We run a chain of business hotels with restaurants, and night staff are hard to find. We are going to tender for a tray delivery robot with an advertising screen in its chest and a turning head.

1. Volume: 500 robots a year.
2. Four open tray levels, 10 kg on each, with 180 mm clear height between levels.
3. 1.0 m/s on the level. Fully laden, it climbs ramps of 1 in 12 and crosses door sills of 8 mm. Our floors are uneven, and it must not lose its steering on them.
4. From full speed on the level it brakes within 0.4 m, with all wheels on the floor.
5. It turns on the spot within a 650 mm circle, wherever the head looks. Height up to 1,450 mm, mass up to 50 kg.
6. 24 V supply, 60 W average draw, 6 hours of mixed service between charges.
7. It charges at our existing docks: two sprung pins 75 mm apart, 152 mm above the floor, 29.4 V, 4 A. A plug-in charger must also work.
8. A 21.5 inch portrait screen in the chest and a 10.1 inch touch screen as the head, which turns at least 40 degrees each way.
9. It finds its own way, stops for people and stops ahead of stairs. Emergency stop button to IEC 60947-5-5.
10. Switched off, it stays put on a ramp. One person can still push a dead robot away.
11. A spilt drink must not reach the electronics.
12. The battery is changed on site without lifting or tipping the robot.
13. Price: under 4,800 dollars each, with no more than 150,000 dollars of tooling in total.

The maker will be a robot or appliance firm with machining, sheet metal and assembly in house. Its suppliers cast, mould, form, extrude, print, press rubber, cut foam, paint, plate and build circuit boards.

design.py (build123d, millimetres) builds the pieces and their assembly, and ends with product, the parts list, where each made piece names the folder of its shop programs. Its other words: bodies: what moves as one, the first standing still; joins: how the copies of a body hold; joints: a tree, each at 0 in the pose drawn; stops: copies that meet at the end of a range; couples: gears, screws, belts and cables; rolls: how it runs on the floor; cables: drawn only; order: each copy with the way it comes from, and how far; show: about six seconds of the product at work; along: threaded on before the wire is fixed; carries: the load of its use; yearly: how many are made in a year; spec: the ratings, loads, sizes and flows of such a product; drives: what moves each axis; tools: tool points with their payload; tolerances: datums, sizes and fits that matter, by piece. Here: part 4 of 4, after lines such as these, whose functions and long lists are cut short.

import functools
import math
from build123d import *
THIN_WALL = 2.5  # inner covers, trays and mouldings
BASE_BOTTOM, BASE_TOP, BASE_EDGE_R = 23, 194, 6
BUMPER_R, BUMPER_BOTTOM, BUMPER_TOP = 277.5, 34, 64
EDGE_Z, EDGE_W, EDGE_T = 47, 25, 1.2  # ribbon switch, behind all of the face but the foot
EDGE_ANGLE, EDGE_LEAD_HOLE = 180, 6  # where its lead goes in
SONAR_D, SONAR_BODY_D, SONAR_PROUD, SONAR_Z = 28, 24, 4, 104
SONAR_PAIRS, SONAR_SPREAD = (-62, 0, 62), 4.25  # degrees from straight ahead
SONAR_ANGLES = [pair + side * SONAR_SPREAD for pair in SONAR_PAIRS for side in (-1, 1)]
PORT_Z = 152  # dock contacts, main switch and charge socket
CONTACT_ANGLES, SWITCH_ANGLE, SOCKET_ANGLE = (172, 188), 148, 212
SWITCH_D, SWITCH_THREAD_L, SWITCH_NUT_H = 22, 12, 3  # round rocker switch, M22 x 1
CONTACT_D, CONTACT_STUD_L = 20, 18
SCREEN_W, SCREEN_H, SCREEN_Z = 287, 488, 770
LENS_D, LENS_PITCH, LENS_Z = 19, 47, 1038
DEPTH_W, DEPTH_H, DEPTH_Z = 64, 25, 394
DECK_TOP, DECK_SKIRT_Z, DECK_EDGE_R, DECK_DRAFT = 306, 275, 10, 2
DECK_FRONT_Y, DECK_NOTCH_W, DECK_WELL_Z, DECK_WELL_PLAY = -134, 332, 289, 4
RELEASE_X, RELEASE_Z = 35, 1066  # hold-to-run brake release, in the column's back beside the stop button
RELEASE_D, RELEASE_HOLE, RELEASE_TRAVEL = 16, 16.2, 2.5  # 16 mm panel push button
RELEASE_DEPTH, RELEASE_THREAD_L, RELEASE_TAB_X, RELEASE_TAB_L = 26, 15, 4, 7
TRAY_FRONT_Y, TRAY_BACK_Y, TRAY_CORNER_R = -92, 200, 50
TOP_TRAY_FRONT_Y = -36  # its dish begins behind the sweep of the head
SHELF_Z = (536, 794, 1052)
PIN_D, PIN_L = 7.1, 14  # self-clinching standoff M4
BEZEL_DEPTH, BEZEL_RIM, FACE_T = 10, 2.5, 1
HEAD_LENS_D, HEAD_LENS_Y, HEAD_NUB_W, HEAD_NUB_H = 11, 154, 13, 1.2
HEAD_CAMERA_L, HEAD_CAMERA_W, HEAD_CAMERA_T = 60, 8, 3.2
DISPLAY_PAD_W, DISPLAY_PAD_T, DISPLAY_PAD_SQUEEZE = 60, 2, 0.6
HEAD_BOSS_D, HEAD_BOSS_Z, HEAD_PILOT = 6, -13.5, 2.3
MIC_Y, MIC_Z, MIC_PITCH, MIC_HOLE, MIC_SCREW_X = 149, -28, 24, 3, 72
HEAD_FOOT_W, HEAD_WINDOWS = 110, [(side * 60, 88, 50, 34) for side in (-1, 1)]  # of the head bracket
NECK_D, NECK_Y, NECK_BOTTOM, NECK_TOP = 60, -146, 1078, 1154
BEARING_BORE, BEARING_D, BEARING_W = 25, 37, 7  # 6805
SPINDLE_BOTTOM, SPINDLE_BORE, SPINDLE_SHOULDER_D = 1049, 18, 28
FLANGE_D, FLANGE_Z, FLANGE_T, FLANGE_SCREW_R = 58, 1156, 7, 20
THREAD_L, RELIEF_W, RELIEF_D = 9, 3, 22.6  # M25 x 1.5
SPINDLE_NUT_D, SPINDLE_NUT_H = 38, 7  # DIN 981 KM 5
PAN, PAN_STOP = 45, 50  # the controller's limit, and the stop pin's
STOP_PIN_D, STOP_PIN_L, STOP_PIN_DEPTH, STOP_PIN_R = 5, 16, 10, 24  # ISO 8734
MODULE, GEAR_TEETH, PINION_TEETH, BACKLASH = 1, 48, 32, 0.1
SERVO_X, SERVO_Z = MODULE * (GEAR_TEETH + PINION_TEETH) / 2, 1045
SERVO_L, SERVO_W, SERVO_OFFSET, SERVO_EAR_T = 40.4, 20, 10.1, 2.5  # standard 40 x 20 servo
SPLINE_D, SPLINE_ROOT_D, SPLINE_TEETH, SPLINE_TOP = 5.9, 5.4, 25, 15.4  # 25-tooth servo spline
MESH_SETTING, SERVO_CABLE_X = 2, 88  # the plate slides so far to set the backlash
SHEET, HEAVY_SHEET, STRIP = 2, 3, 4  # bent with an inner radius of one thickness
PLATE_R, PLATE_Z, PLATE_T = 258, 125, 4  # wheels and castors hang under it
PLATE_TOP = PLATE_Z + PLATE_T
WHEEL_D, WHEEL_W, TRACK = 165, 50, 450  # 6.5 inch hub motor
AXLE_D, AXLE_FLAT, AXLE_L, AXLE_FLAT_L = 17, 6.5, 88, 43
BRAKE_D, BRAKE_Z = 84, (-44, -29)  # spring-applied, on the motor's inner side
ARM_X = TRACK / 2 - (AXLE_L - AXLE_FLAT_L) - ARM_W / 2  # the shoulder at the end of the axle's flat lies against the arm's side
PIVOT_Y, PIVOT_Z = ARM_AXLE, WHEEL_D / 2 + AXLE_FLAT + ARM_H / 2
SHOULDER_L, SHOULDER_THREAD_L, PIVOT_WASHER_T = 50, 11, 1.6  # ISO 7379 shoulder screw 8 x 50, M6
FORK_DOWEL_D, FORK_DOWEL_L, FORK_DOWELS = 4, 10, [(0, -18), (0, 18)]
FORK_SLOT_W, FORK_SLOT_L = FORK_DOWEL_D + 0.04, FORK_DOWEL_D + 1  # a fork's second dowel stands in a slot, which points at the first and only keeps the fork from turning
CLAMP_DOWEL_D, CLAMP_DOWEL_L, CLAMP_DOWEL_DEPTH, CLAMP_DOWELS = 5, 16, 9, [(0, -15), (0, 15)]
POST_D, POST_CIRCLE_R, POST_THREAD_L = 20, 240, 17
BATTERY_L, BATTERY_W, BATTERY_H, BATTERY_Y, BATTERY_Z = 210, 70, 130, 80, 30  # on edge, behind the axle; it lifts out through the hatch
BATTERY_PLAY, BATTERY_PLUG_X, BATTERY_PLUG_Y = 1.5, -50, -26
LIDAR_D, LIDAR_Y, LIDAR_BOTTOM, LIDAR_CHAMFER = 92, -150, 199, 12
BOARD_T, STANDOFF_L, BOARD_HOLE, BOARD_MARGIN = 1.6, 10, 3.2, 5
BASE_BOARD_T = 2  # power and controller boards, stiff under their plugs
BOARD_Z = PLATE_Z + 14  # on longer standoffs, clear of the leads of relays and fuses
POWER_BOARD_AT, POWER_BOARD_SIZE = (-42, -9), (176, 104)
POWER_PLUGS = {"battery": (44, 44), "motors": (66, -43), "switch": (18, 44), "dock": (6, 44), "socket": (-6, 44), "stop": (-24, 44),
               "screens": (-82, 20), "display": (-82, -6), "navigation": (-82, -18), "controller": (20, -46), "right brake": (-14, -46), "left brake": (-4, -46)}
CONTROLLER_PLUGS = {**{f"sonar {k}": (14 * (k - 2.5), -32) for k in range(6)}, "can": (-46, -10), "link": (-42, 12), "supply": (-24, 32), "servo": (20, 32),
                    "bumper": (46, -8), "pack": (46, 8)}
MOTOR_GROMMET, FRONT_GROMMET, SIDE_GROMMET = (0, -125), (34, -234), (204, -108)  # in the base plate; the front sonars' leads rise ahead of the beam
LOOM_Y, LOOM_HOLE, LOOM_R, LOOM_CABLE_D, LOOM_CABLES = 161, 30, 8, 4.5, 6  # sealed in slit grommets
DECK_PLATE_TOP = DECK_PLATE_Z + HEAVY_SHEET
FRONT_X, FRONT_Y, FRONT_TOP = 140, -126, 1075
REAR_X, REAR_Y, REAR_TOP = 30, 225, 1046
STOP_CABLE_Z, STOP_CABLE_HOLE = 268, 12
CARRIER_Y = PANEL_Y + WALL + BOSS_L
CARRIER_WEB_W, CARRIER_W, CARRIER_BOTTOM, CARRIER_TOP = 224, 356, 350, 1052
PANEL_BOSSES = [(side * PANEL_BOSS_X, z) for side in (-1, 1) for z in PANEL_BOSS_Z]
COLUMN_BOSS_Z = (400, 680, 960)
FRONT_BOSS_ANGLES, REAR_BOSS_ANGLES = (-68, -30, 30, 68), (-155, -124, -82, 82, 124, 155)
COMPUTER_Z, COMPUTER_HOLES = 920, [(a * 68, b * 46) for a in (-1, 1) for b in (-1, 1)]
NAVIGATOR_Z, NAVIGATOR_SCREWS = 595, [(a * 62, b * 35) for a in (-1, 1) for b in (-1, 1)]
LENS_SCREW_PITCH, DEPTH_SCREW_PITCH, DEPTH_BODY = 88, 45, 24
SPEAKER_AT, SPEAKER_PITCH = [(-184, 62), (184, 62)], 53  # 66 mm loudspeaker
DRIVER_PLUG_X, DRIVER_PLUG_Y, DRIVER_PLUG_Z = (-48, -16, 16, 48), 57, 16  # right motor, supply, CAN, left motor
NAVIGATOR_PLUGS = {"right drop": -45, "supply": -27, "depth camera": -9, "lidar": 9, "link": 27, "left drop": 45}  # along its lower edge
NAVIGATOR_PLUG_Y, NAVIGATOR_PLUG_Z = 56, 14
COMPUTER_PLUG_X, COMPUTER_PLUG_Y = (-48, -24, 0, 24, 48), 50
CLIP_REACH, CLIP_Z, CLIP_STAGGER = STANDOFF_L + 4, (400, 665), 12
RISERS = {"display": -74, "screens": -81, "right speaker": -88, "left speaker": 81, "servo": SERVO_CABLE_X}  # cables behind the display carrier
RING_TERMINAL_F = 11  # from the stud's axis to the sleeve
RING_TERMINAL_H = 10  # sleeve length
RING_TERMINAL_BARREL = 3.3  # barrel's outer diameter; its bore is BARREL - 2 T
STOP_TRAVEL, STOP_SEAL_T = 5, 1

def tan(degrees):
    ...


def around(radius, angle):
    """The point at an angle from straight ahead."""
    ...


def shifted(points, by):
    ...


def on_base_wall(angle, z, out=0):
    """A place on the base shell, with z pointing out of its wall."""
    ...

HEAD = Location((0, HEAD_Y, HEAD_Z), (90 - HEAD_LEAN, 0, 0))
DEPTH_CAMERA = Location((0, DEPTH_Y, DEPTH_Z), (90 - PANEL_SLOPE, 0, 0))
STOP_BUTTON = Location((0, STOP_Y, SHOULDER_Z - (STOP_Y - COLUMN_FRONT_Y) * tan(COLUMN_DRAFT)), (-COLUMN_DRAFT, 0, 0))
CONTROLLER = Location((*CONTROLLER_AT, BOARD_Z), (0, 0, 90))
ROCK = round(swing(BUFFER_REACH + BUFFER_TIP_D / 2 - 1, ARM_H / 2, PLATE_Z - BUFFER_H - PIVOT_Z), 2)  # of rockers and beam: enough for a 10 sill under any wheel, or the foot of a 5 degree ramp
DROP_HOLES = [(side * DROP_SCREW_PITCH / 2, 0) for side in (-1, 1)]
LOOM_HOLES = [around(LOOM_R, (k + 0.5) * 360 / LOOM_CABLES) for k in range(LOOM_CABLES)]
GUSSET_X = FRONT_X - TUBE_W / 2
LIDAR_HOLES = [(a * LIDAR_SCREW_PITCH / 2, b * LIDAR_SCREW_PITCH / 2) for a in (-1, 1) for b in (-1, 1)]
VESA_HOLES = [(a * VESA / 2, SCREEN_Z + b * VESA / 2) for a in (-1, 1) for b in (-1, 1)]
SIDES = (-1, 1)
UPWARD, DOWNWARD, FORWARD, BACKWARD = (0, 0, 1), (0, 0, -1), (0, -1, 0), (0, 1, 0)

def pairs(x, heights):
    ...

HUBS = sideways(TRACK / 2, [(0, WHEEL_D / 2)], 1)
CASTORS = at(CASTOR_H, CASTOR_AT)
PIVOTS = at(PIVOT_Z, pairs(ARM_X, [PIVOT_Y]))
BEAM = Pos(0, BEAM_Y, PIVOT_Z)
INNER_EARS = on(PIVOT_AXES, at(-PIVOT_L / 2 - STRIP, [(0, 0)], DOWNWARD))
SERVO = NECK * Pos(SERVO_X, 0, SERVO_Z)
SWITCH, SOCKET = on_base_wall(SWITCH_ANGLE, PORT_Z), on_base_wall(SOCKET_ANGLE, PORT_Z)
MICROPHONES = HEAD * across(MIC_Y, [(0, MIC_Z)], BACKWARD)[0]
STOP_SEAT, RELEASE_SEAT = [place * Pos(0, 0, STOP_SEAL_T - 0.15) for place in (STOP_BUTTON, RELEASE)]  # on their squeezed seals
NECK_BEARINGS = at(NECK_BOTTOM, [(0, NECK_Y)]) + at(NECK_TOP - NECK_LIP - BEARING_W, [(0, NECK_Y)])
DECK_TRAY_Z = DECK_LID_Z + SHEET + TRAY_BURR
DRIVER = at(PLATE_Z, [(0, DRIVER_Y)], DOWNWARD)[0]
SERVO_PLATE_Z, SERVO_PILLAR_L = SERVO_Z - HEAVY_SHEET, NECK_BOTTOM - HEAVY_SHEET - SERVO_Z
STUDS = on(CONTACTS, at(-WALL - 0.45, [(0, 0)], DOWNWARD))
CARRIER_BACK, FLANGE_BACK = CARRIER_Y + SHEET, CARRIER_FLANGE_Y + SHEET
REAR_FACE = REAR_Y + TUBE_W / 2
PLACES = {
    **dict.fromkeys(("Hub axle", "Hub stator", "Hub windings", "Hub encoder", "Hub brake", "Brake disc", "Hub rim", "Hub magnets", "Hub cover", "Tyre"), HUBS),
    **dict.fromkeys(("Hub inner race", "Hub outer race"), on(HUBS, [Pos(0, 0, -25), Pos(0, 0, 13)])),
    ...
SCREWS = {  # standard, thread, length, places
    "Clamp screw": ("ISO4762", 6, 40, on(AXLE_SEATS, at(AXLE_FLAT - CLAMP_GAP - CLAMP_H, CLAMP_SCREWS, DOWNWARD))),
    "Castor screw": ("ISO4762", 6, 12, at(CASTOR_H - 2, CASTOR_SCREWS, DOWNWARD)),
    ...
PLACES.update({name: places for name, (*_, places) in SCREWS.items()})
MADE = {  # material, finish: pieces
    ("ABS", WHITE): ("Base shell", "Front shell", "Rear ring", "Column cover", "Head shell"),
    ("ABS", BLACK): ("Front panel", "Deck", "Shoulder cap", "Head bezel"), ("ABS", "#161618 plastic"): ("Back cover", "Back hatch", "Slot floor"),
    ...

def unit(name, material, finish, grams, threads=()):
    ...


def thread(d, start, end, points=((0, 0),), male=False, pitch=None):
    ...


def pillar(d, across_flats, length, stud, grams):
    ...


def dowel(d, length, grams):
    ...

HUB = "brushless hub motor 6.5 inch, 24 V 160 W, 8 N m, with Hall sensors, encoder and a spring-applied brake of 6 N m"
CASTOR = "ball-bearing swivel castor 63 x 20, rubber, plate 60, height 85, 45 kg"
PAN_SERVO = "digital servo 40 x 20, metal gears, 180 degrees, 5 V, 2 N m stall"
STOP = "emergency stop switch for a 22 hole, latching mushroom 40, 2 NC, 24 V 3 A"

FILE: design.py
ROCKER_SWITCH = "round rocker switch, on-off, 10 A 28 V, M22 x 1 with nut, panel 1 to 6"
PUSH_BUTTON = "momentary flush push button, 1 NO, 3 A 36 V, M16 x 1 with nut"
GX16 = "charge socket GX16, front mounting, 2 pins, 7 A"
TERMINAL = "crimp ring terminal M6, red, 0.5-1.5 mm2"
BUFFER = "rubber foot with stud 20 x 12, M6 x 18"
RIVET_NUT = unit("blind rivet nut M5, flat head, sheet 0.5-3, steel", "steel", "zinc steel", 2, thread(5, -6.5, -12))
BOUGHT = {
    "Hub axle": unit(HUB, "steel", "steel", 180), "Hub stator": unit(HUB, "steel", "steel", 860), "Hub windings": unit(HUB, "copper", "copper", 420),
    "Hub encoder": unit(HUB, "FR4", "green plastic", 12), "Hub inner race": unit(HUB, "steel", "steel", 14), "Hub outer race": unit(HUB, "steel", "steel", 25),
    "Hub rim": unit(HUB, "aluminium", "black paint", 350), "Hub magnets": unit(HUB, "steel", "steel", 420), "Hub cover": unit(HUB, "aluminium", "black paint", 140),
    "Tyre": unit(HUB, "rubber", "black rubber", 420), "Hub brake": unit(HUB, "steel", "zinc steel", 400), "Brake disc": unit(HUB, "steel", "steel", 95),
    "Castor plate": unit(CASTOR, "steel", "zinc steel", 86), "Castor fork": unit(CASTOR, "steel", "zinc steel", 120), "Castor wheel": unit(CASTOR, "rubber", "black rubber", 55),
    "Pivot bush": unit("flanged composite bush 12 x 14 x 12, flange 20", "steel", "bronze", 5),  # sold oversize for an H7 bore
    "Pivot bolt": unit("shoulder screw 8 f9 x 50, M6, steel 12.9, ISO 7379", "steel", "blackened steel", 27, thread(6, -SHOULDER_L - 2, -SHOULDER_L - SHOULDER_THREAD_L, male=True)),
    "Fork dowel": dowel(FORK_DOWEL_D, FORK_DOWEL_L, 1), "Clamp dowel": dowel(CLAMP_DOWEL_D, CLAMP_DOWEL_L, 2.5),
    "Buffer": unit(BUFFER, "rubber", "black rubber", 3.5), "Buffer stud": unit(BUFFER, "steel", "zinc steel", 6.4, thread(6, 0, 18, male=True)),
    "Battery": unit("lithium polymer pack 24 V 15 Ah, with protection board 40 A and thermistor", "ABS", "#2456a6 plastic", 2800),
    "Motor driver": unit("dual hub motor driver 24 V, 2 x 15 A, 30 A peak, CAN, quick-stop input", "aluminium", "black paint", 430),
    "Navigation computer": unit("fanless navigation computer 12 V 12 W, with inertial sensor and Wi-Fi", "aluminium", "aluminium", 480),
    "Lidar": unit("2D lidar 360 degrees, 30 m, 5 V 2.5 W", "ABS", "#121214 plastic", 230, thread(3, 0, -8, LIDAR_HOLES)),
    "Drop sensor": unit("time-of-flight distance sensor, 8 m, 5 V 0.35 W", "ABS", "#121214 plastic", 8, thread(3, 0, 6, DROP_HOLES)),
    "Safety edge": unit("self-adhesive membrane ribbon switch 25 x 1.2, 1700 long, closes at 3 N, with end resistor 8k2", "rubber", "black rubber", 60),
    "Sonar": unit("ultrasonic head 40 kHz, 5 V, 2 m, with its own driver, in a beaded rubber sleeve for a 24 hole, panel 2 to 4", "rubber", "#1e1e20 plastic", 14),
    "Main switch": unit(ROCKER_SWITCH, "PA6", "black plastic", 7, thread(SWITCH_D, 0, -SWITCH_THREAD_L, male=True, pitch=1)),
    "Switch nut": unit(ROCKER_SWITCH, "PA6", "black plastic", 0.6, thread(SWITCH_D, 0, SWITCH_NUT_H, pitch=1)),
    "Charge socket": unit(GX16, "zinc", "nickel", 12, thread(16, 0, -11, male=True, pitch=1)), "Socket nut": unit(GX16, "brass", "nickel", 1.4, thread(16, 0, 2, pitch=1)),
    "Contact washer": unit("nylon washer 6.4 x 30 x 2", "PA6", "white plastic", 1.5),
    "Ring terminal": unit(TERMINAL, "copper, tinned", "tin", 0.86), "Terminal sleeve": unit(TERMINAL, "pvc", "red plastic", 0.08),
    "Grommet": unit("push-in rubber grommet, hole 20, bore 14, panel 4", "rubber", "black rubber", 2),
    "Loom grommet": unit("slit rubber grommet for six cables of 4.5, hole 30, panel 3", "rubber", "black rubber", 6),
    "Deck pillar": pillar(4, 7, DECK_WELL_Z - DECK_PLATE_TOP, 6, 17),
    "Hatch pillar": pillar(4, 7, BASE_TOP - PLATE_TOP, 6, 23), "Servo pillar": pillar(3, 5.5, SERVO_PILLAR_L, 6, 6.5),
    "Speaker": unit("full-range loudspeaker 66 x 66 x 33, 4 ohm, 10 W", "steel", "black paint", 170),
    "Front rivet nut": RIVET_NUT, "Rear rivet nut": RIVET_NUT, "Column rivet nut": RIVET_NUT,
    "Shelf rivet nut": unit("blind rivet nut M5, spacer head 12 x 4, sheet 0.5-3, steel", "steel", "zinc steel", 4.5, thread(5, -6.5, -12)),
    "Chest display": unit("open-frame monitor 21.5 inch, 1920 x 1080, 12 V 20 W, VESA 100", "glass", "#020203 plastic", 2900, thread(4, 0, 10, shifted(VESA_HOLES, (0, -SCREEN_Z)))),
    "Face camera": unit("twin-lens face recognition camera, USB 5 V 1.5 W", "ABS", "#1a1a1c plastic", 45),
    "Depth camera": unit("stereo depth camera, USB 5 V 2.5 W", "aluminium", "#26262a plastic", 70, thread(3, -DEPTH_BODY, 8 - DEPTH_BODY, pairs(DEPTH_SCREW_PITCH / 2, [0]))),
    "Screen computer": unit("Android board 12 V 8 W, two display outputs, 2 x 10 W amplifier, Wi-Fi", "FR4", "green plastic", 140),
    "Head display": unit("touch display module 10.1 inch, 12 V 5 W", "glass", "#0d0d0f plastic", 330),
    "Head camera": unit("camera module, USB 5 V 1 W", "FR4", "#1a1a1c plastic", 6),
    "Microphones": unit("linear array of six microphones, USB 5 V 0.5 W", "FR4", "green plastic", 10),
    "Servo case": unit(PAN_SERVO, "PA6", "black plastic", 58), "Servo output": unit(PAN_SERVO, "steel", "steel", 2, thread(3, SPLINE_TOP, SPLINE_TOP - 7)),
    "Key": unit("parallel key DIN 6885 A 3 x 3 x 10", "steel", "steel", 0.7),
    "Spindle nut": unit("bearing nut DIN 981 KM 5, M25 x 1.5", "steel", "steel", 30, thread(BEARING_BORE, 0, SPINDLE_NUT_H, pitch=1.5)),
    "Stop pin": dowel(STOP_PIN_D, STOP_PIN_L, 2.5),
    "Stop button": unit(STOP, "PA6", "yellow plastic", 14, thread(22, -13, -0.5, male=True, pitch=1.5)), "Stop mushroom": unit(STOP, "PA6", "red plastic", 14),
    "Stop seal": unit("rubber sealing washer 22 x 30 x 1", "rubber", "black rubber", 0.4),
    "Stop nut": unit(STOP, "PA6", "grey plastic", 4, thread(22, 0, 6, pitch=1.5)), "Stop contacts": unit(STOP, "PA6", "grey plastic", 28),
    "Release seal": unit("rubber sealing washer 16 x 19 x 1", "rubber", "black rubber", 0.1),
    "Release switch": unit(PUSH_BUTTON, "stainless steel", "steel", 13.7, thread(RELEASE_D, 0, -RELEASE_THREAD_L, male=True, pitch=1)),
    "Release button": unit(PUSH_BUTTON, "stainless steel", "steel", 2.3), "Release nut": unit(PUSH_BUTTON, "brass", "nickel", 2.4, thread(RELEASE_D, 0, 3, pitch=1)),
    "Frame sleeve": unit("steel spacer sleeve 10 x 6.4 x 18", "steel", "zinc steel", 6.5),
    "Cable clip": unit("self-adhesive stand-off cable clip, bore 4.8", "PA6", "white plastic", 0.8),
    "Cable bush": unit("slit ribbed rubber cable bush, hole 18, bore 15", "rubber", "black rubber", 1),
    "Foot grommet": unit("push-in rubber grommet, hole 12, bore 8, panel 3", "rubber", "black rubber", 0.8)}
STANDARD = {
    **{name: f"{kind} {'' if kind == 'TAPPING' else 'M'}{d}x{length}" for name, (kind, d, length, _) in SCREWS.items()},
    **dict.fromkeys(("Fork nut", "Pivot nut", "Buffer nut", "Contact nut", "Gusset nut", "Foot nut", "Member nut"), "ISO7040 M6"),
    "Pivot washer": "ISO7089 M6", "Thin nut": "ISO4035 M6",
    **dict.fromkeys(("Castor nut", "Frame nut"), "CLINCH M6"), **dict.fromkeys(("Deck nut", "Camera nut", "Navigator nut", "Ledge nut", "Flange nut"), "CLINCH M4"),
    "Board standoff": f"STANDOFF M3x{STANDOFF_L}", "Plate standoff": f"STANDOFF M3x{BOARD_Z - PLATE_Z}", "Tray pin": f"STANDOFF M4x{PIN_L}",
    "Neck outer race": "BEARING 6805", "Neck inner race": "BEARING 6805"}
PIECES = {
    **{name: {"folder": name.lower().replace(" ", "_"), "material": material, "finish": finish} for (material, finish), names in MADE.items() for name in names},
    **BOUGHT, **{name: {"bought": bought} for name, bought in STANDARD.items()}}
PIECES["Dock contact"]["threads"] = thread(6, -CONTACT_STUD_L, -3, male=True)
PIECES["Spindle"]["threads"] = thread(BEARING_BORE, SPINDLE_BOTTOM, SPINDLE_BOTTOM + THREAD_L, male=True, pitch=1.5)


def each(*names):
    """All copies of these pieces."""
    return [f"{name}-{k}" for name in names for k in range(1, len(PLACES.get(name, [0])) + 1)]


def share(name, k, among):
    """The k-th of so many equal shares of a piece's copies."""
    size = len(each(name)) // among
    return each(name)[k * size:(k + 1) * size]


def point(place, *local):
    return [round(v, 3) for v in (place * Pos(*local)).position]


def way(place, *local):
    return [round(b - a, 3) for a, b in zip(point(place, 0, 0, 0), point(place, *local))]


def hub_rotor(k):
    return [copy for name in ("Hub rim", "Hub magnets", "Hub cover", "Tyre", "Hub outer race", "Brake disc") for copy in share(name, k, 2)]


def hub_stator(k):
    return [copy for name in ("Hub axle", "Hub stator", "Hub windings", "Hub encoder", "Hub inner race", "Hub brake") for copy in share(name, k, 2)]


def castor(k):
    return [f"Castor {part}-{k + 1}" for part in ("plate", "fork", "wheel")]


HANDS = ("right", "left")  # the robot's own: its right is at -x
CORNERS = [f"{end} {hand}" for end in ("front", "rear") for hand in HANDS]
BODIES = {
    "base": ["Base plate-1"],
    **{f"{hand} wheel": hub_rotor(k) for k, hand in enumerate(HANDS)},
    **{f"{hand} arm": [*hub_stator(k), f"Castor plate-{k + 3}", *share("Castor screw", k + 2, 4), *share("Pivot bush", k, 3), *[
        copy for name in ("Swing arm", "Clamp dowel", "Axle clamp", "Clamp screw", "Castor seat", "Castor nut", "Seat screw") for copy in share(name, k, 2)]] for k, hand in enumerate(HANDS)},
    "beam": ["Castor beam-1", *share("Pivot bush", 2, 3), *share("Castor plate", 0, 2), *share("Castor screw", 0, 2)],
    **{f"{corner} fork": [f"Castor fork-{k}"] for k, corner in enumerate(CORNERS, 1)},
    **{f"{corner} castor": [f"Castor wheel-{k}"] for k, corner in enumerate(CORNERS, 1)},
    "head": each("Spindle", "Neck inner race", "Inner spacer", "Key", "Pan gear", "Spindle nut", "Head bracket", "Flange nut", "Flange screw", "Head bezel", "Head shell", "Face cover",
                 "Head display", "Display pad", "Head camera", "Microphones", "Microphone screw", "Head bracket screw", "Head shell screw", "Cable bush"),
    "pinion": each("Pinion", "Servo output", "Pinion screw"),
    "stop button": ["Stop mushroom-1"], "release button": ["Release button-1"]}


def joint(name, kind, carrier, moves, place, axis, **more):
    return {"name": name, "type": kind, "on": carrier, "moves": moves, "at": point(place, 0, 0, 0), "axis": list(axis), **more}


JOINTS = [
    # On a level floor rockers and beam stand level; each tilts only as far as the floor rises or dips under one of its two wheels.
    *[joint(f"{hand} swing", "hinge", "base", f"{hand} arm", pivot, (1, 0, 0), range=[-ROCK, ROCK]) for hand, pivot in zip(HANDS, PIVOTS)],
    joint("beam swing", "hinge", "base", "beam", BEAM, FORWARD, range=[-ROCK, ROCK]),
    *[joint(f"{hand} wheel", "hinge", f"{hand} arm", f"{hand} wheel", hub, (1, 0, 0)) for hand, hub in zip(HANDS, HUBS)],
    joint("head pan", "hinge", "base", "head", NECK_BEARINGS[1], UPWARD, range=[-PAN, PAN]),
    joint("pinion", "hinge", "base", "pinion", SERVO, UPWARD),
    *[joint(f"{corner} swivel", "hinge", carrier, f"{corner} fork", place, UPWARD) for corner, carrier, place in zip(CORNERS, ("beam", "beam", "right arm", "left arm"), CASTORS)],
    *[joint(f"{corner} castor", "hinge", f"{corner} fork", f"{corner} castor", axle, (1, 0, 0)) for corner, axle in zip(CORNERS, PLACES["Castor wheel"])],
    joint("stop button", "slide", "base", "stop button", STOP_SEAT, way(STOP_BUTTON, 0, 0, -1), range=[0, STOP_TRAVEL], holds_by=["Stop button-1", "Stop mushroom-1"]),
    joint("release button", "slide", "base", "release button", RELEASE_SEAT, FORWARD, range=[0, RELEASE_TRAVEL], holds_by=["Release switch-1", "Release button-1"])]


def joined(copies, host, kind):
    return [[copy, host, kind] for copy in copies]


PANEL_BOSS_COPIES, COLUMN_BOSS_COPIES = each("Cover boss")[:len(PANEL_BOSSES)], each("Cover boss")[len(PANEL_BOSSES):]

FRONT_RING_BOSSES, REAR_RING_BOSSES = each("Ring boss")[:len(FRONT_BOSS_ANGLES)], each("Ring boss")[len(FRONT_BOSS_ANGLES):]
UPRIGHTS, SHELVES = each("Right upright", "Left upright"), each("Wide shelf", "Shelf")
UPRIGHT_NUTS = each("Front rivet nut", "Rear rivet nut", "Shelf rivet nut")
TRAYS = dict(zip(("Tray-1", "Wide tray-1", "Tray-2", "Top tray-1"), (DECK_TRAY_Z, *SHELF_Z)))
JOINS = [
    *[join for k in range(2) for join in joined(share("Pivot bush", k, 3) + share("Clamp dowel", k, 2), f"Swing arm-{k + 1}", "press") + joined(share("Castor nut", k, 2), f"Castor seat-{k + 1}", "press")],
    *joined(share("Pivot bush", 2, 3), "Castor beam-1", "press"),
    *joined(each("Frame nut", "Deck nut"), "Deck plate-1", "press"), *joined(each("Flange nut"), "Head bracket-1", "press"),
    *joined(each("Plate standoff", "Fork dowel"), "Base plate-1", "press"), *joined(each("Board standoff", "Camera nut", "Navigator nut"), "Display carrier-1", "press"),
    *[join for k, shelf in enumerate(SHELVES) for join in joined(share("Tray pin", k, len(SHELF_Z)), shelf, "press")],  # clinched: the sheet flows into a groove under the head
    *[join for k, bracket in enumerate(each("Shelf bracket")) for join in joined(share("Ledge nut", k, len(SHELF_Z)), bracket, "press")],
    *[join for k in range(2) for join in joined(UPRIGHT_NUTS[k::2], UPRIGHTS[k], "crimp") + joined(each("Column rivet nut")[k::2], f"Rear upright-{k + 1}", "crimp")],  # pulled up as blind rivets
    *joined(each("Cable clip"), "Display carrier-1", "glue"), ["Battery pad-1", "Battery tray-1", "glue"], ["Battery pad-2", "Battery strap-1", "glue"],
    ["Hatch seal-1", "Floor hatch-1", "glue"], ["Lid seal-1", "Deck lid-1", "glue"], ["Display pad-1", "Head bracket-1", "glue"],
    *joined(each("Sonar"), "Base shell-1", "snap"), *joined(each("Safety edge", "Bumper", "Slot floor"), "Base shell-1", "glue"),
    *joined(each("Grommet"), "Base plate-1", "snap"), ["Loom grommet-1", "Slot floor-1", "snap"], ["Loom grommet-2", "Deck plate-1", "snap"], ["Foot grommet-1", "Rear foot-1", "snap"],
    ["Cable bush-1", "Spindle-1", "press"], ["Cable bush-2", "Spindle-1", "press"],
    *joined(each("Wing boss") + FRONT_RING_BOSSES, "Front shell-1", "glue"), *joined(REAR_RING_BOSSES, "Rear ring-1", "glue"),
    *joined(PANEL_BOSS_COPIES, "Front panel-1", "glue"), *joined(COLUMN_BOSS_COPIES, "Column cover-1", "glue"),
    *joined(each("Head bezel", "Head display", "Head camera"), "Face cover-1", "glue"), ["Stop pin-1", "Neck-1", "press"],
    *[[tray, seat, "rests"] for tray, seat in zip(TRAYS, ["Deck lid-1", *SHELVES])]]


def put(copies, side=UPWARD, travel=60, **more):
    return {"put": each(copies) if isinstance(copies, str) else copies, "from": list(side), "travel": travel, **more}


def lead(copies, *path):
    return {"put": each(copies) if isinstance(copies, str) else copies, "path": [list(move) for move in path]}


def along(copies, travel=25, sign=1):
    """Steps that bring copies in along their own axes, one step for each direction."""
    steps = {}
    for copy in each(copies) if isinstance(copies, str) else copies:
        name, k = copy.rsplit("-", 1)
        steps.setdefault(tuple(way(PLACES[name][int(k) - 1], 0, 0, sign)), []).append(copy)
    return [put(group, side, travel) for side, group in steps.items()]


def drive(copies):
    name = copies if isinstance(copies, str) else copies[0].rsplit("-", 1)[0]
    return along(copies, SCREWS[name][2] + 5)


def group(name, first, *steps):
    return {"group": name, "steps": [{"put": each(first) if isinstance(first, str) else first}, *steps]}


BEHIND_FACE = way(HEAD, 0, 0, -1)
ORDER = [
    {"put": ["Base plate-1"]}, put(each("Plate standoff", "Fork dowel"), DOWNWARD, 20), put("Grommet", travel=10),
    *[put([buffer, stud], DOWNWARD, 25) for buffer, stud in zip(each("Buffer"), each("Buffer stud"))], *along("Buffer nut"),
    group("battery tray", "Battery tray", put(["Battery pad-1"], travel=110)), put(["@battery tray"], DOWNWARD), *drive("Battery tray screw"),
    put("Pivot fork", DOWNWARD), *drive("Fork bolt"), *along("Fork nut"),
    *[step for k in range(2) for step in (
        group(f"seat {k + 1}", [f"Castor seat-{k + 1}"], put(share("Castor nut", k, 2), travel=10), put(castor(k + 2), DOWNWARD), *drive(share("Castor screw", k + 2, 4))),
        group(f"arm {k + 1}", [f"Swing arm-{k + 1}"], *along(share("Pivot bush", k, 3) + share("Clamp dowel", k, 2), 15), *along([f"Pivot sleeve-{k + 1}"], 50)),
        put([f"@arm {k + 1}"], DOWNWARD, 30), put([f"@seat {k + 1}"], DOWNWARD, 30))],
    group("beam", "Castor beam", *along(share("Pivot bush", 2, 3), 15), *along(["Pivot sleeve-3"], 50)), put(["@beam"], DOWNWARD, 30),
    *along("Pivot bolt", 65), *[lead([f"Pivot {part}-{k}"], way(ear, 0, 0, 13), (0, 0, -40)) for part in ("washer", "nut") for k, ear in enumerate(INNER_EARS, 1)], *drive("Seat screw"),
    *[put(castor(k), DOWNWARD) for k in range(2)], *drive(share("Castor screw", 0, 2)),
    *[put(hub_stator(k) + hub_rotor(k), DOWNWARD, 130) for k in range(2)], put("Axle clamp", DOWNWARD), *drive("Clamp screw"),
    put("Motor driver", DOWNWARD, 100), *drive("Driver screw"), put("Slot post"), *drive("Lower post screw"), put("Hatch pillar", travel=10),
    group("base shell", "Base shell", *along("Contact cup"), *along("Dock contact"), *along("Contact washer"), *along("Thin nut"),
          *[put([f"Ring terminal-{k}", f"Terminal sleeve-{k}"], way(stud, 0, 0, 1), 25) for k, stud in enumerate(STUDS, 1)], *along("Contact nut"),
          put("Main switch", way(SWITCH, 0, 0, 1), 30), put("Switch nut", way(SWITCH, 0, 0, -1), 30),
          put("Charge socket", way(SOCKET, 0, 0, 1), 25), put("Socket nut", way(SOCKET, 0, 0, -1), 20),
          put("Shell bracket", DOWNWARD, 120), *drive("Base shell screw"), put("Safety edge", travel=160), put("Bumper", DOWNWARD)),
    put(["@base shell"], travel=230), *drive("Bracket screw"), *along("Sonar"),
    group("slot floor", "Slot floor", put(["Loom grommet-1"], travel=10)), put(["@slot floor"]),
    put(each("Power board", "Controller board"), travel=80), *drive("Board screw"), put("Battery", travel=180),
    group("strap", "Battery strap", put(["Battery pad-2"], DOWNWARD)), put(["@strap"], travel=80), *drive("Strap screw"),
    group("floor hatch", "Floor hatch", put("Hatch seal", DOWNWARD, 10)), put(["@floor hatch"]), *drive("Floor hatch screw"),
    group("deck plate", "Deck plate", put(each("Frame nut", "Deck nut"), DOWNWARD, 10), put(["Loom grommet-2"], travel=10), put("Speaker"), *drive("Speaker screw"),
          put("Drop bracket"), *drive("Drop bracket screw"), *along("Drop sensor", 4), *drive("Drop sensor screw"), put("Deck pillar")),
    put(["@deck plate"]), *drive("Upper post screw"),
    put(each("Gusset", "Rear foot")), *drive("Frame screw"), put("Foot grommet", FORWARD, 10),
    *[step for k in range(2) for step in (
        group(f"upright {k + 1}", [UPRIGHTS[k]], *along(each("Front rivet nut", "Rear rivet nut")[k::2])), put([f"@upright {k + 1}"], travel=130),
        group(f"rear upright {k + 1}", [f"Rear upright-{k + 1}"], *along(each("Column rivet nut")[k::2])), put([f"@rear upright {k + 1}"]))],
    *along("Frame sleeve"), *drive("Gusset bolt"), *along("Gusset nut"), *drive("Foot bolt"), *along("Foot nut"),
    group("carrier", "Display carrier", put(each("Board standoff", "Navigator nut"), FORWARD, 15), put("Camera nut", BACKWARD, 10)), put(["@carrier"], FORWARD), *drive("Carrier screw"),
    put(each("Chest display", "Face camera"), FORWARD), *drive("Display screw"), *drive("Face camera screw"),
    group("depth camera", "Camera bracket", put("Depth camera", way(DEPTH_CAMERA, 0, 0, 1)), *drive("Depth camera screw")), put(["@depth camera"], FORWARD), *drive("Camera bracket screw"),
    put(each("Screen computer", "Navigation computer"), BACKWARD), *drive("Computer screw"), *drive("Navigator screw"), *along("Cable clip"),
    group("neck", "Neck", put("Stop pin", travel=15), put(["Neck outer race-2", "Neck inner race-2"], DOWNWARD, 80), put(each("Outer spacer", "Inner spacer"), DOWNWARD, 80),
          put(["Neck outer race-1", "Neck inner race-1"], DOWNWARD, 15), put("Shoulder member", DOWNWARD), *drive("Neck screw")),
    put(["@neck"]), *drive("Member bolt"), *along("Member nut", 15), lead("Servo pillar", (0, 0, -40), (0, 90, 0)),
    group("front shell", "Front shell", put(each("Wing boss") + FRONT_RING_BOSSES, BACKWARD, 200)), put(["@front shell"], FORWARD, 250), *drive("Wing screw"),
    group("rear ring", "Rear ring", put(REAR_RING_BOSSES, travel=70)), put(["@rear ring"], travel=950), *drive("Ring screw"),
    group("front panel", "Front panel", put(PANEL_BOSS_COPIES, BACKWARD)), put(["@front panel"], FORWARD, 100), *drive("Panel screw"),
    put("Deck", travel=900), *along("Shelf rivet nut"),
    group("lidar", "Lidar bracket", put("Lidar", DOWNWARD), *drive("Lidar screw")), lead(["@lidar"], (0, 0, 42), (0, -LIDAR_Y, 0), (0, 0, 80)), *drive("Lidar bracket screw"),
    group("deck lid", "Deck lid", put("Lid seal", DOWNWARD, 10)), put(["@deck lid"]), *drive("Deck screw"), put("Shoulder cap", travel=100), *drive("Cap screw"),
    group("head", "Head bezel", put("Face cover", way(HEAD, 0, 0, 1), 10), put("Head camera", BEHIND_FACE, 20), put("Head display", BEHIND_FACE, 20),
          group("head bracket", "Head bracket", put("Flange nut", travel=10), put("Microphones", way(MICROPHONES, 0, 0, 1), 10), *drive("Microphone screw"), *along(["Cable bush-2"], 12),
                put("Display pad", way(HEAD, 0, 0, 1), 10)),
          put(["@head bracket"], BEHIND_FACE, 20), *drive("Head bracket screw"), put("Spindle", DOWNWARD, 30), *drive("Flange screw")),
    put(["@head"], travel=130), put("Key", BACKWARD, 50), lead("Pan gear", (0, 0, -32), (0, 90, 0)), lead("Spindle nut", (0, 0, -12), (0, 90, 0)), lead(["Cable bush-1"], (0, 0, -14), (0, 90, 0)),
    put("Head shell", BEHIND_FACE, 90), *along("Head shell screw", 60),
    group("servo", "Servo plate", put(each("Servo case", "Servo output"), travel=35), *drive("Servo screw"), put("Pinion", travel=15), *drive("Pinion screw")),
    lead(["@servo"], (0, 0, -30), (0, 90, 0)), lead("Servo plate screw", (0, 0, -35), (0, 90, 0)),
    lead("Back cover", (0, 140, 0), (520, 0, 0)), *drive("Back cover screw"), put("Back hatch", BACKWARD), *drive("Back hatch screw"),
    put("Column liner", travel=800),
    *[step for k, bracket in enumerate(each("Shelf bracket")) for step in (
        group(f"ledge {k + 1}", [bracket], put(share("Ledge nut", k, len(SHELF_Z)), DOWNWARD, 10)), put([f"@ledge {k + 1}"], FORWARD))], *drive("Shelf bolt"),
    *[step for k, shelf in enumerate(SHELVES) for step in (
        group(f"shelf {k + 1}", [shelf], put(share("Tray pin", k, len(SHELF_Z)), DOWNWARD, 20)), lead([f"@shelf {k + 1}"], (0, 5, 0), (0, 0, 3), (520, 0, 0)))],
    *drive("Shelf screw"), *drive("Ledge screw"),
    group("column", "Column cover", put(COLUMN_BOSS_COPIES, FORWARD, 50),
          put("Release seal", BACKWARD, 5), put(each("Release switch", "Release button"), BACKWARD, 40), put("Release nut", FORWARD, 45),
          put("Stop seal", way(STOP_BUTTON, 0, 0, 1), 5), put(each("Stop button", "Stop mushroom"), way(STOP_BUTTON, 0, 0, 1), 20),
          lead("Stop nut", way(STOP_BUTTON, 0, 0, -15), (0, -50, 0)), put("Stop contacts", FORWARD, 50)),
    put(["@column"], BACKWARD), *drive("Column screw"),
    *[lead([tray], (0, 0, 20), (520, 0, 0)) for tray in TRAYS]]


def cable(d, finish, *corners, body="base", moves_from=0):
    """A cable through corners, bent to 3.3 diameters; from one corner on it moves with a body."""
    corners = [Vector(*corner) for corner in corners]
    ways = [(b - a).normalized() for a, b in zip(corners, corners[1:])]
    through = [(0, corners[0], ways[0])]
    for k, (corner, before, after) in enumerate(zip(corners[1:], ways, ways[1:]), 1):
        back = 3.3 * d * tan(before.get_angle(after) / 2)
        through += [(k, corner - before * back, before), (k, corner + after * back, after)]
    through.append((len(corners), corners[-1], ways[-1]))
    return {"d": d, "finish": f"{finish} rubber", "through": [[body if k >= moves_from else "base", [round(v, 1) for v in place], [round(v, 3) for v in heading]] for k, place, heading in through]}


PLUG_Z, XT60_POLES = BOARD_Z + BASE_BOARD_T + 7, {"red": 3.6, "black": -3.6}
OVER_BOARDS, UNDER_FLOOR, OVER_BATTERY, UNDER_DECK, LANE = 170, 177, 184, 268, 5  # levels that cables run on, and their pitch
BATTERY_LANE_X, DECK_LANE_X, DECK_LANE_Y = 114, 152, (-86, 150)  # cables keep clear of the battery and of the deck's opening
COMPUTER_Y, PLUG_ROOM = CARRIER_BACK + CLIP_REACH, 50  # a plug's straight length


def plug(name, level=OVER_BOARDS, aside=0):
    """From a board's plug straight up."""
    x, y = shifted([POWER_PLUGS[name]], POWER_BOARD_AT)[0] if name in POWER_PLUGS else point(CONTROLLER, *CONTROLLER_PLUGS[name], 0)[:2]
    return [(x + aside, y, PLUG_Z), (x + aside, y, level)]


def pack_lead(level, aside):
    return [(BATTERY_PLUG_X + aside, BATTERY_Y + BATTERY_PLUG_Y, z) for z in (BATTERY_Z + BATTERY_H + 4, level)]


def past_battery(side, lane, level):
    """From the boards to the rear."""
    return [(side * (BATTERY_LANE_X + lane * LANE), y, level) for y in (BATTERY_Y - BATTERY_W / 2, DECK_LANE_Y[1])]


def down_through(grommet, x, y, high, low):
    return [(grommet[0] + x, grommet[1] + y, z) for z in (high, low)]


def driver_plug(k, out, aside=0):
    return [point(DRIVER, DRIVER_PLUG_X[k] + aside, DRIVER_PLUG_Y + y, DRIVER_PLUG_Z) for y in (out, 0)]


def to_driver(k, x, y, level, aside=0):
    """Down through the base plate and into a socket of the motor driver."""
    return [*down_through(MOTOR_GROMMET, x, y, level, PLATE_Z - DRIVER_PLUG_Z), *driver_plug(k, 25, aside)]


def loom(name, k, side, lane, level):
    """From a board past the battery, and up through the k-th hole of both loom grommets."""
    (x, y), = shifted([LOOM_HOLES[k]], (0, LOOM_Y))
    return [*plug(name, UNDER_FLOOR), *past_battery(side, lane, UNDER_FLOOR), (x, y, UNDER_FLOOR), (x, y, level)]


def riser(x, level):
    """From beside the deck's opening over a gusset, and up behind the display carrier."""
    side = math.copysign(1, x)
    return [(side * DECK_LANE_X, DECK_LANE_Y[0], level), (side * (GUSSET_X - 20), DECK_LANE_Y[0], level), (x, FRONT_Y, level), (x, COMPUTER_Y, CARRIER_BOTTOM)]


def loom_cable(finish, name, k, lane, x, *corners):
    side, level = math.copysign(1, x), UNDER_DECK + (lane + 1) * LANE
    return cable(LOOM_CABLE_D, finish, *loom(name, k, side, lane, level), (side * DECK_LANE_X, DECK_LANE_Y[1], level), *riser(x, level), *corners)


def navigator_plug(name):
    return [(NAVIGATOR_PLUGS[name], COMPUTER_Y, NAVIGATOR_Z - NAVIGATOR_PLUG_Y - below) for below in (2 * PLUG_ROOM, 0)]


def computer_low(k, x):
    """From a riser into a lower socket of the screen computer."""
    socket = COMPUTER_Z - COMPUTER_PLUG_Y
    return [(x, COMPUTER_Y, socket - 2 * PLUG_ROOM), (COMPUTER_PLUG_X[k], COMPUTER_Y, socket - PLUG_ROOM), (COMPUTER_PLUG_X[k], COMPUTER_Y, socket)]


def display_plug(x, side):
    """From above (1) or below (-1) into the back of the chest display."""
    y = CARRIER_Y + PLUG_ROOM + 8
    return [(x, y, SCREEN_Z + side * 28), (x, y, SCREEN_Z), (x, CARRIER_Y, SCREEN_Z)]


def through_neck(k, x, y):
    """From an upper socket of the screen computer through the spindle, free to twist."""
    top = COMPUTER_Z + COMPUTER_PLUG_Y
    return [(COMPUTER_PLUG_X[k], COMPUTER_Y, top), (COMPUTER_PLUG_X[k], COMPUTER_Y, top + 16), (x, NECK_Y + y, SERVO_Z - 24), (x, NECK_Y + y, FLANGE_Z + 24)]


def port(angle, depth, z, name, lane):
    """From a part in the rear wall past the battery to a board."""
    place = on_base_wall(angle, z)
    x, y, _ = inside = point(place, 0, 0, -depth - 16)
    return [point(place, 0, 0, -depth), inside, (x, y, OVER_BATTERY), *past_battery(math.copysign(1, x), lane, OVER_BATTERY)[::-1], *plug(name, OVER_BATTERY)[::-1]]


def edge_lead(aside):
    """One of the ribbon switch's two leads: through the wall, and up between shell and base plate."""
    x, y = around(PLATE_R + 3, EDGE_ANGLE)
    corners = [point(on_base_wall(EDGE_ANGLE, EDGE_Z), 0, 0, 0), (x, y, EDGE_Z), (x, y, OVER_BOARDS), past_battery(1, 0, OVER_BOARDS)[1], *plug("bumper")[::-1]]
    return [Vector(*corner) + (aside, 0, aside) for corner in corners]


def dock_lead(terminal, lane, aside):
    sleeve, corner = [point(terminal, x, 0, RING_TERMINAL_BARREL / 2) for x in (RING_TERMINAL_F + RING_TERMINAL_H, OVER_BATTERY - PORT_Z)]
    return [sleeve, corner, (corner[0], POST_CIRCLE_R - 30, OVER_BATTERY), *past_battery(-1, lane, OVER_BATTERY)[::-1], *plug("dock", OVER_BATTERY, aside)[::-1]]


def motor_lead(hub, side, k):
    """From the driver to the axle's end, in a bend that gives with the arm."""
    socket, corner = driver_plug(k, 35)[::-1]
    x = side * (ARM_X - 60)
    return [socket, corner, (x, *corner[1:]), (x, 0, WHEEL_D / 2), point(hub, 0, 0, 10 - AXLE_L)]


def brake_lead(hand, side):
    y, z = -32, WHEEL_D / 2 - 10
    return [*plug(f"{hand} brake"), *down_through(MOTOR_GROMMET, side * 3.5, -3, OVER_BOARDS, PIVOT_Z), (side * (ARM_X - 55), MOTOR_GROMMET[1] + 25, z),
            (side * (ARM_X - 45), y, z), (side * (TRACK / 2 + BRAKE_Z[0]), y, z)]


def sonar_lead(k):
    place, angle = PLACES["Sonar"][k], SONAR_PAIRS[k // 2]
    x, y = SIDE_GROMMET if angle else FRONT_GROMMET
    grommet = (math.copysign(x, SONAR_ANGLES[k]), y)
    return [point(place, 0, 0, -20), point(place, 0, 0, -27), *down_through(grommet, *around(3, angle + (k % 2 - 0.5) * 180), OVER_BOARDS, SONAR_Z)[::-1],
            (100 + 3 * k, -90, OVER_BOARDS), *plug(f"sonar {k}")[::-1]]


def release_tab(side, beside=0):
    return point(RELEASE_SEAT, side * (RELEASE_TAB_X + 0.25 + beside), 0, -RELEASE_DEPTH - RELEASE_TAB_L / 2)


def in_head(*points):
    return [point(HEAD, *p) for p in points]


# Supply rails, with every part at its rated power
#   24 V battery   pack 15 Ah of seven cells, 40 A protection -> XT60, 2 x 4 mm2 -> power board, fuse 30 A
#   24 V drives    two relays of 30 A in series -> XT60, 2 x 4 mm2 -> motor driver; 14 A at rated torque and full speed, 25 A peak.
#                  The second relay closes once a resistor across it has charged the driver; the controller reads the rail, and so finds a welded contact
#   24 V switched  fuse 7.5 A -> main switch, on-off, 2 x 1 mm2 -> three converters, both brakes 0.5 A; 4.8 A
#   24 V stop loop from ahead of the main switch, fuse 1.1 A -> stop button -> relay coils 0.1 A, and -> release button -> both brakes 0.5 A
#   29.4 V charge  dock contacts and socket, each through its own diode, so that both stay dead -> fuse 7.5 A -> battery; 4 A
#   12 V screens   converter 5 A -> screen computer 8 W, head display 5, cameras and microphones 3, amplifier 24; 3.3 A
#   12 V steady    converter 5 A -> navigation computer 12 W, lidar 2.5, depth camera 2.5, drop sensors 0.7, chest display 20; 3.1 A
#   5 V            converter 3 A -> controller board 0.2 A, six sonars 0.2 A, pan servo 2.5 A stalled
# In service the electronics draw some 45 W, and the drives with their brakes 56 W for a quarter of the time: 60 W on average, or 6 h from the pack's 388 Wh.
# Driving laden without a pause, with the screens at full brightness, it runs 3 h.
# What drives or reads each part
#   hub motors       motor driver, which also slows them, at 1.5 m/s2: one cable each, 3 x 2.5 mm2 for 18 A peak, with Hall sensors and encoder.
#                    That stop lifts no castor, down a ramp of 5 degrees either; there the tyres' grip sets the limit, and the robot keeps to 0.5 m/s
#   wheel brakes     brake relay on the power board, one lead each; their springs apply them whenever the drives are off
#   release button   frees the brakes for pushing, through the brake relay's rest contact, only while it is held and the stop button is out;
#                    it works with the robot switched off, and from the charge socket when the pack is flat
#   motor driver     controller board, by CAN, with a TVS pair at its plug; a fourth core takes the stop button's signal to its quick-stop input
#   pan servo        controller board: 5 V and pulses, in the loom; its potentiometer is inside
#   sonars           controller board: one four-core lead each
#   safety edge, the pack's thermistor      controller board: one two-core lead each
#   dock, socket     controller board, through dividers on the power board; it keeps the drives off while the socket is live
#   stop button      five cores in the loom, one of them the release button's: one contact stops driver and controller, the other opens the coils of the drive and brake relays,
#                    which a capacitor holds for 0.8 s, until the wheels stand. The controller closes them again only when told to on the touch screen
#   lidar, depth camera, drop sensors, controller board      navigation computer, by USB and serial lines
#   displays, face and head cameras, microphones, speakers      screen computer, which has Ethernet from the navigation computer;
#                    the head's leads end in board plugs of 12 x 5 or less, which pass the spindle
CABLES = [
    *[cable(4, colour, *pack_lead(OVER_BATTERY, x), *plug("battery", OVER_BATTERY, x)[::-1]) for colour, x in XT60_POLES.items()],
    cable(2.5, "grey", *pack_lead(UNDER_FLOOR, 15), *plug("pack", UNDER_FLOOR)[::-1]),
    *[cable(4, colour, *plug("motors", OVER_BATTERY, x), *to_driver(1, 0.6 * x, 3.5, OVER_BATTERY, x)) for colour, x in XT60_POLES.items()],
    *[cable(6, "black", *motor_lead(hub, side, k), body=f"{hand} arm", moves_from=3) for hub, side, k, hand in zip(HUBS, SIDES, (0, 3), HANDS)],
    *[cable(3, "black", *brake_lead(hand, side), body=f"{hand} arm", moves_from=5) for hand, side in zip(HANDS, SIDES)],
    cable(4.5, "black", *port(SWITCH_ANGLE, 25, PORT_Z, "switch", 0)), cable(4, "black", *port(SOCKET_ANGLE, 15.5, PORT_Z, "socket", 0)),
    *[cable(3, colour, *dock_lead(terminal, lane, aside)) for colour, terminal, lane, aside in zip(XT60_POLES, PLACES["Ring terminal"], (1, 2), (-2, 2))],
    *[cable(3, "grey", *sonar_lead(k)) for k in range(len(SONAR_ANGLES))], cable(1.6, "red", *edge_lead(0.9)), cable(1.6, "black", *edge_lead(-0.9)),
    cable(3, "blue", *plug("can", UNDER_FLOOR), (90, -95, UNDER_FLOOR), *to_driver(2, 0, -0.5, UNDER_FLOOR)),
    cable(6, "black", *plug("controller"), *plug("supply")[::-1]),
    loom_cable("black", "navigation", 5, 0, RISERS["display"] + 7, *navigator_plug("supply")),
    loom_cable("black", "display", 4, 1, RISERS["display"], (RISERS["display"], COMPUTER_Y, CLIP_Z[1] + 25), *display_plug(-24, -1)),
    loom_cable("black", "screens", 3, 2, RISERS["screens"], *computer_low(1, RISERS["screens"])),
    loom_cable("grey", "link", 0, 0, RISERS["left speaker"] - 7, *navigator_plug("link")),
    loom_cable("orange", "servo", 1, 1, RISERS["servo"], (SERVO_CABLE_X, COMPUTER_Y, SERVO_Z - 75), (SERVO_CABLE_X, NECK_Y, SERVO_Z - 50), (SERVO_CABLE_X, NECK_Y, SERVO_Z - 22),
               point(SERVO, SERVO_OFFSET + SERVO_L / 2, 0, -22)),
    cable(LOOM_CABLE_D, "yellow", *loom("stop", 2, -1, 3, STOP_CABLE_Z), (0, LOOM_Y + 34, STOP_CABLE_Z), (0, REAR_Y + 6, STOP_CABLE_Z), (0, REAR_Y + 6, DECK_TOP + 10),
          (0, REAR_FACE + 8, DECK_TOP + 35), (15, REAR_FACE + 8, COLUMN_BOSS_Z[0] - 25), (15, REAR_FACE + 8, COLUMN_BOSS_Z[2] + 20), (0, REAR_FACE + 8, COLUMN_BOSS_Z[2] + 45),
          point(STOP_SEAT, 0, 5, -60), point(STOP_SEAT, 0, 5, -44)),
    cable(1.6, "red", point(STOP_SEAT, 19, -8, -25), release_tab(-1)),  # from the stop contact's switched side
    cable(1.6, "white", point(STOP_SEAT, 2, 5, -44), *[(x, REAR_FACE + 7, REAR_TOP - 10) for x in (6, RELEASE_X + 20)],
          release_tab(1, 15), release_tab(1)),  # the fifth core, from where the stop cable's sheath ends
    cable(4, "black", (0, LIDAR_Y, DECK_PLATE_TOP), (0, LIDAR_Y, DECK_TOP), *navigator_plug("lidar")),
    cable(4, "black", *[point(DEPTH_CAMERA, 0, 0, -DEPTH_BODY - back) for back in (0, 32)], (NAVIGATOR_PLUGS["depth camera"], COMPUTER_Y, DEPTH_Z), navigator_plug("depth camera")[1]),
    *[cable(2.5, "black", point(place, 0, 0, 0), point(place, 0, 0, -22), *navigator_plug(f"{hand} drop")) for hand, place in zip(HANDS, PLACES["Drop sensor"])],
    cable(4, "blue", (COMPUTER_PLUG_X[3], COMPUTER_Y, NAVIGATOR_Z + NAVIGATOR_PLUG_Y), computer_low(3, 0)[2]),
    *[cable(3, "grey", (x, y - 22.5, UNDER_DECK - 2), (x, 0, UNDER_DECK - 2), (side * DECK_LANE_X, -50, UNDER_DECK), *riser(RISERS[f"{hand} speaker"], UNDER_DECK), *computer_low(k, RISERS[f"{hand} speaker"]))
      for k, hand, side, (x, y) in zip((0, 4), HANDS, SIDES, SPEAKER_AT)],
    cable(4, "grey", *computer_low(2, 0)[:0:-1], *display_plug(0, 1)),
    cable(3, "black", (0, COMPUTER_Y, COMPUTER_Z + COMPUTER_PLUG_Y), (0, COMPUTER_Y, LENS_Z), (0, CARRIER_Y, LENS_Z)),
    cable(5, "grey", *through_neck(1, 0.5, -2.5), *in_head((*HEAD_WINDOWS[0][:2], -45), (*HEAD_WINDOWS[0][:2], HEAD_BOSS_Z + DISPLAY_PAD_T - DISPLAY_PAD_SQUEEZE)), body="head", moves_from=3),
    cable(2.5, "black", *through_neck(3, 3, 3.5), *in_head((92, 140, -30), (92, HEAD_LENS_Y + 1, -15), (20, HEAD_LENS_Y + 3.3, -15), (20, HEAD_LENS_Y + 3.3, -FACE_T - HEAD_CAMERA_T)), body="head", moves_from=3),
    cable(2.5, "black", *through_neck(0, -4, 2.5), *in_head((-92, 120, -40), (-92, MIC_Y + BOARD_T, MIC_Z), (-MIC_SCREW_X - 5, MIC_Y + BOARD_T, MIC_Z)), body="head", moves_from=3)]

product = {
    "name": "Tray delivery robot with a chest screen",
    "yearly": 500,
    "pieces": PIECES,
    "bodies": BODIES,
    "joins": JOINS,
    "joints": JOINTS,
    "stops": [{"joint": f"{name} swing", "at": end * ROCK, "between": [lever, buffer]}
              for k, (name, lever) in enumerate(zip((*HANDS, "beam"), each("Swing arm", "Castor beam"))) for end, buffer in zip(SIDES, share("Buffer", k, 3))],
    "couples": [{"follows": "pinion", "drive": "head pan", "ratio": -GEAR_TEETH / PINION_TEETH, "between": ["Pinion-1", "Pan gear-1"]}],
    "rolls": {"along": list(FORWARD), "wheels": [[f"{hand} wheel", f"Tyre-{k}"] for k, hand in enumerate(HANDS, 1)]
              + [[f"{corner} castor", f"Castor wheel-{k}"] for k, corner in enumerate(CORNERS, 1)]},
    "drives": [*[{"joint": f"{hand} wheel", "by": [f"Hub stator-{k}", f"Hub magnets-{k}"], "rated": 8, "peak": 15, "speed": 695, "brake": True} for k, hand in enumerate(HANDS, 1)],
               {"joint": "head pan", "by": ["Servo case-1", "Servo output-1"], "rated": 1, "peak": 2.8, "speed": 60, "brake": False}],
    "tools": [{"on": tray, "at": [0, ((TOP_TRAY_FRONT_Y if z == SHELF_Z[-1] else TRAY_FRONT_Y) + TRAY_BACK_Y) / 2, z + THIN_WALL], "payload_kg": 10} for tray, z in TRAYS.items()],
    "carries": [{"on": [tray], "newtons": 100} for tray in TRAYS],
    "tolerances": {"Pivot fork": {"features": [{"at": [side * FORK_SLOT_W / 2, FORK_DOWELS[1][1], STRIP / 2], "place": 0.01} for side in SIDES]}},  # the flanks of the dowel's slot
    "cables": CABLES,
    "order": ORDER,
    "show": [{"move": {"roll": 600}, "seconds": 2.5}, {"move": {"head pan": PAN}, "seconds": 1}, {"move": {"head pan": -PAN}, "seconds": 1.5}, {"move": {"head pan": 0}, "seconds": 1}],
    "spec": {"grams": 45000, "size": [2 * BUMPER_R, 2 * BUMPER_R, 1300], "volts": 24, "watts": 60, "run_hours": 6}}
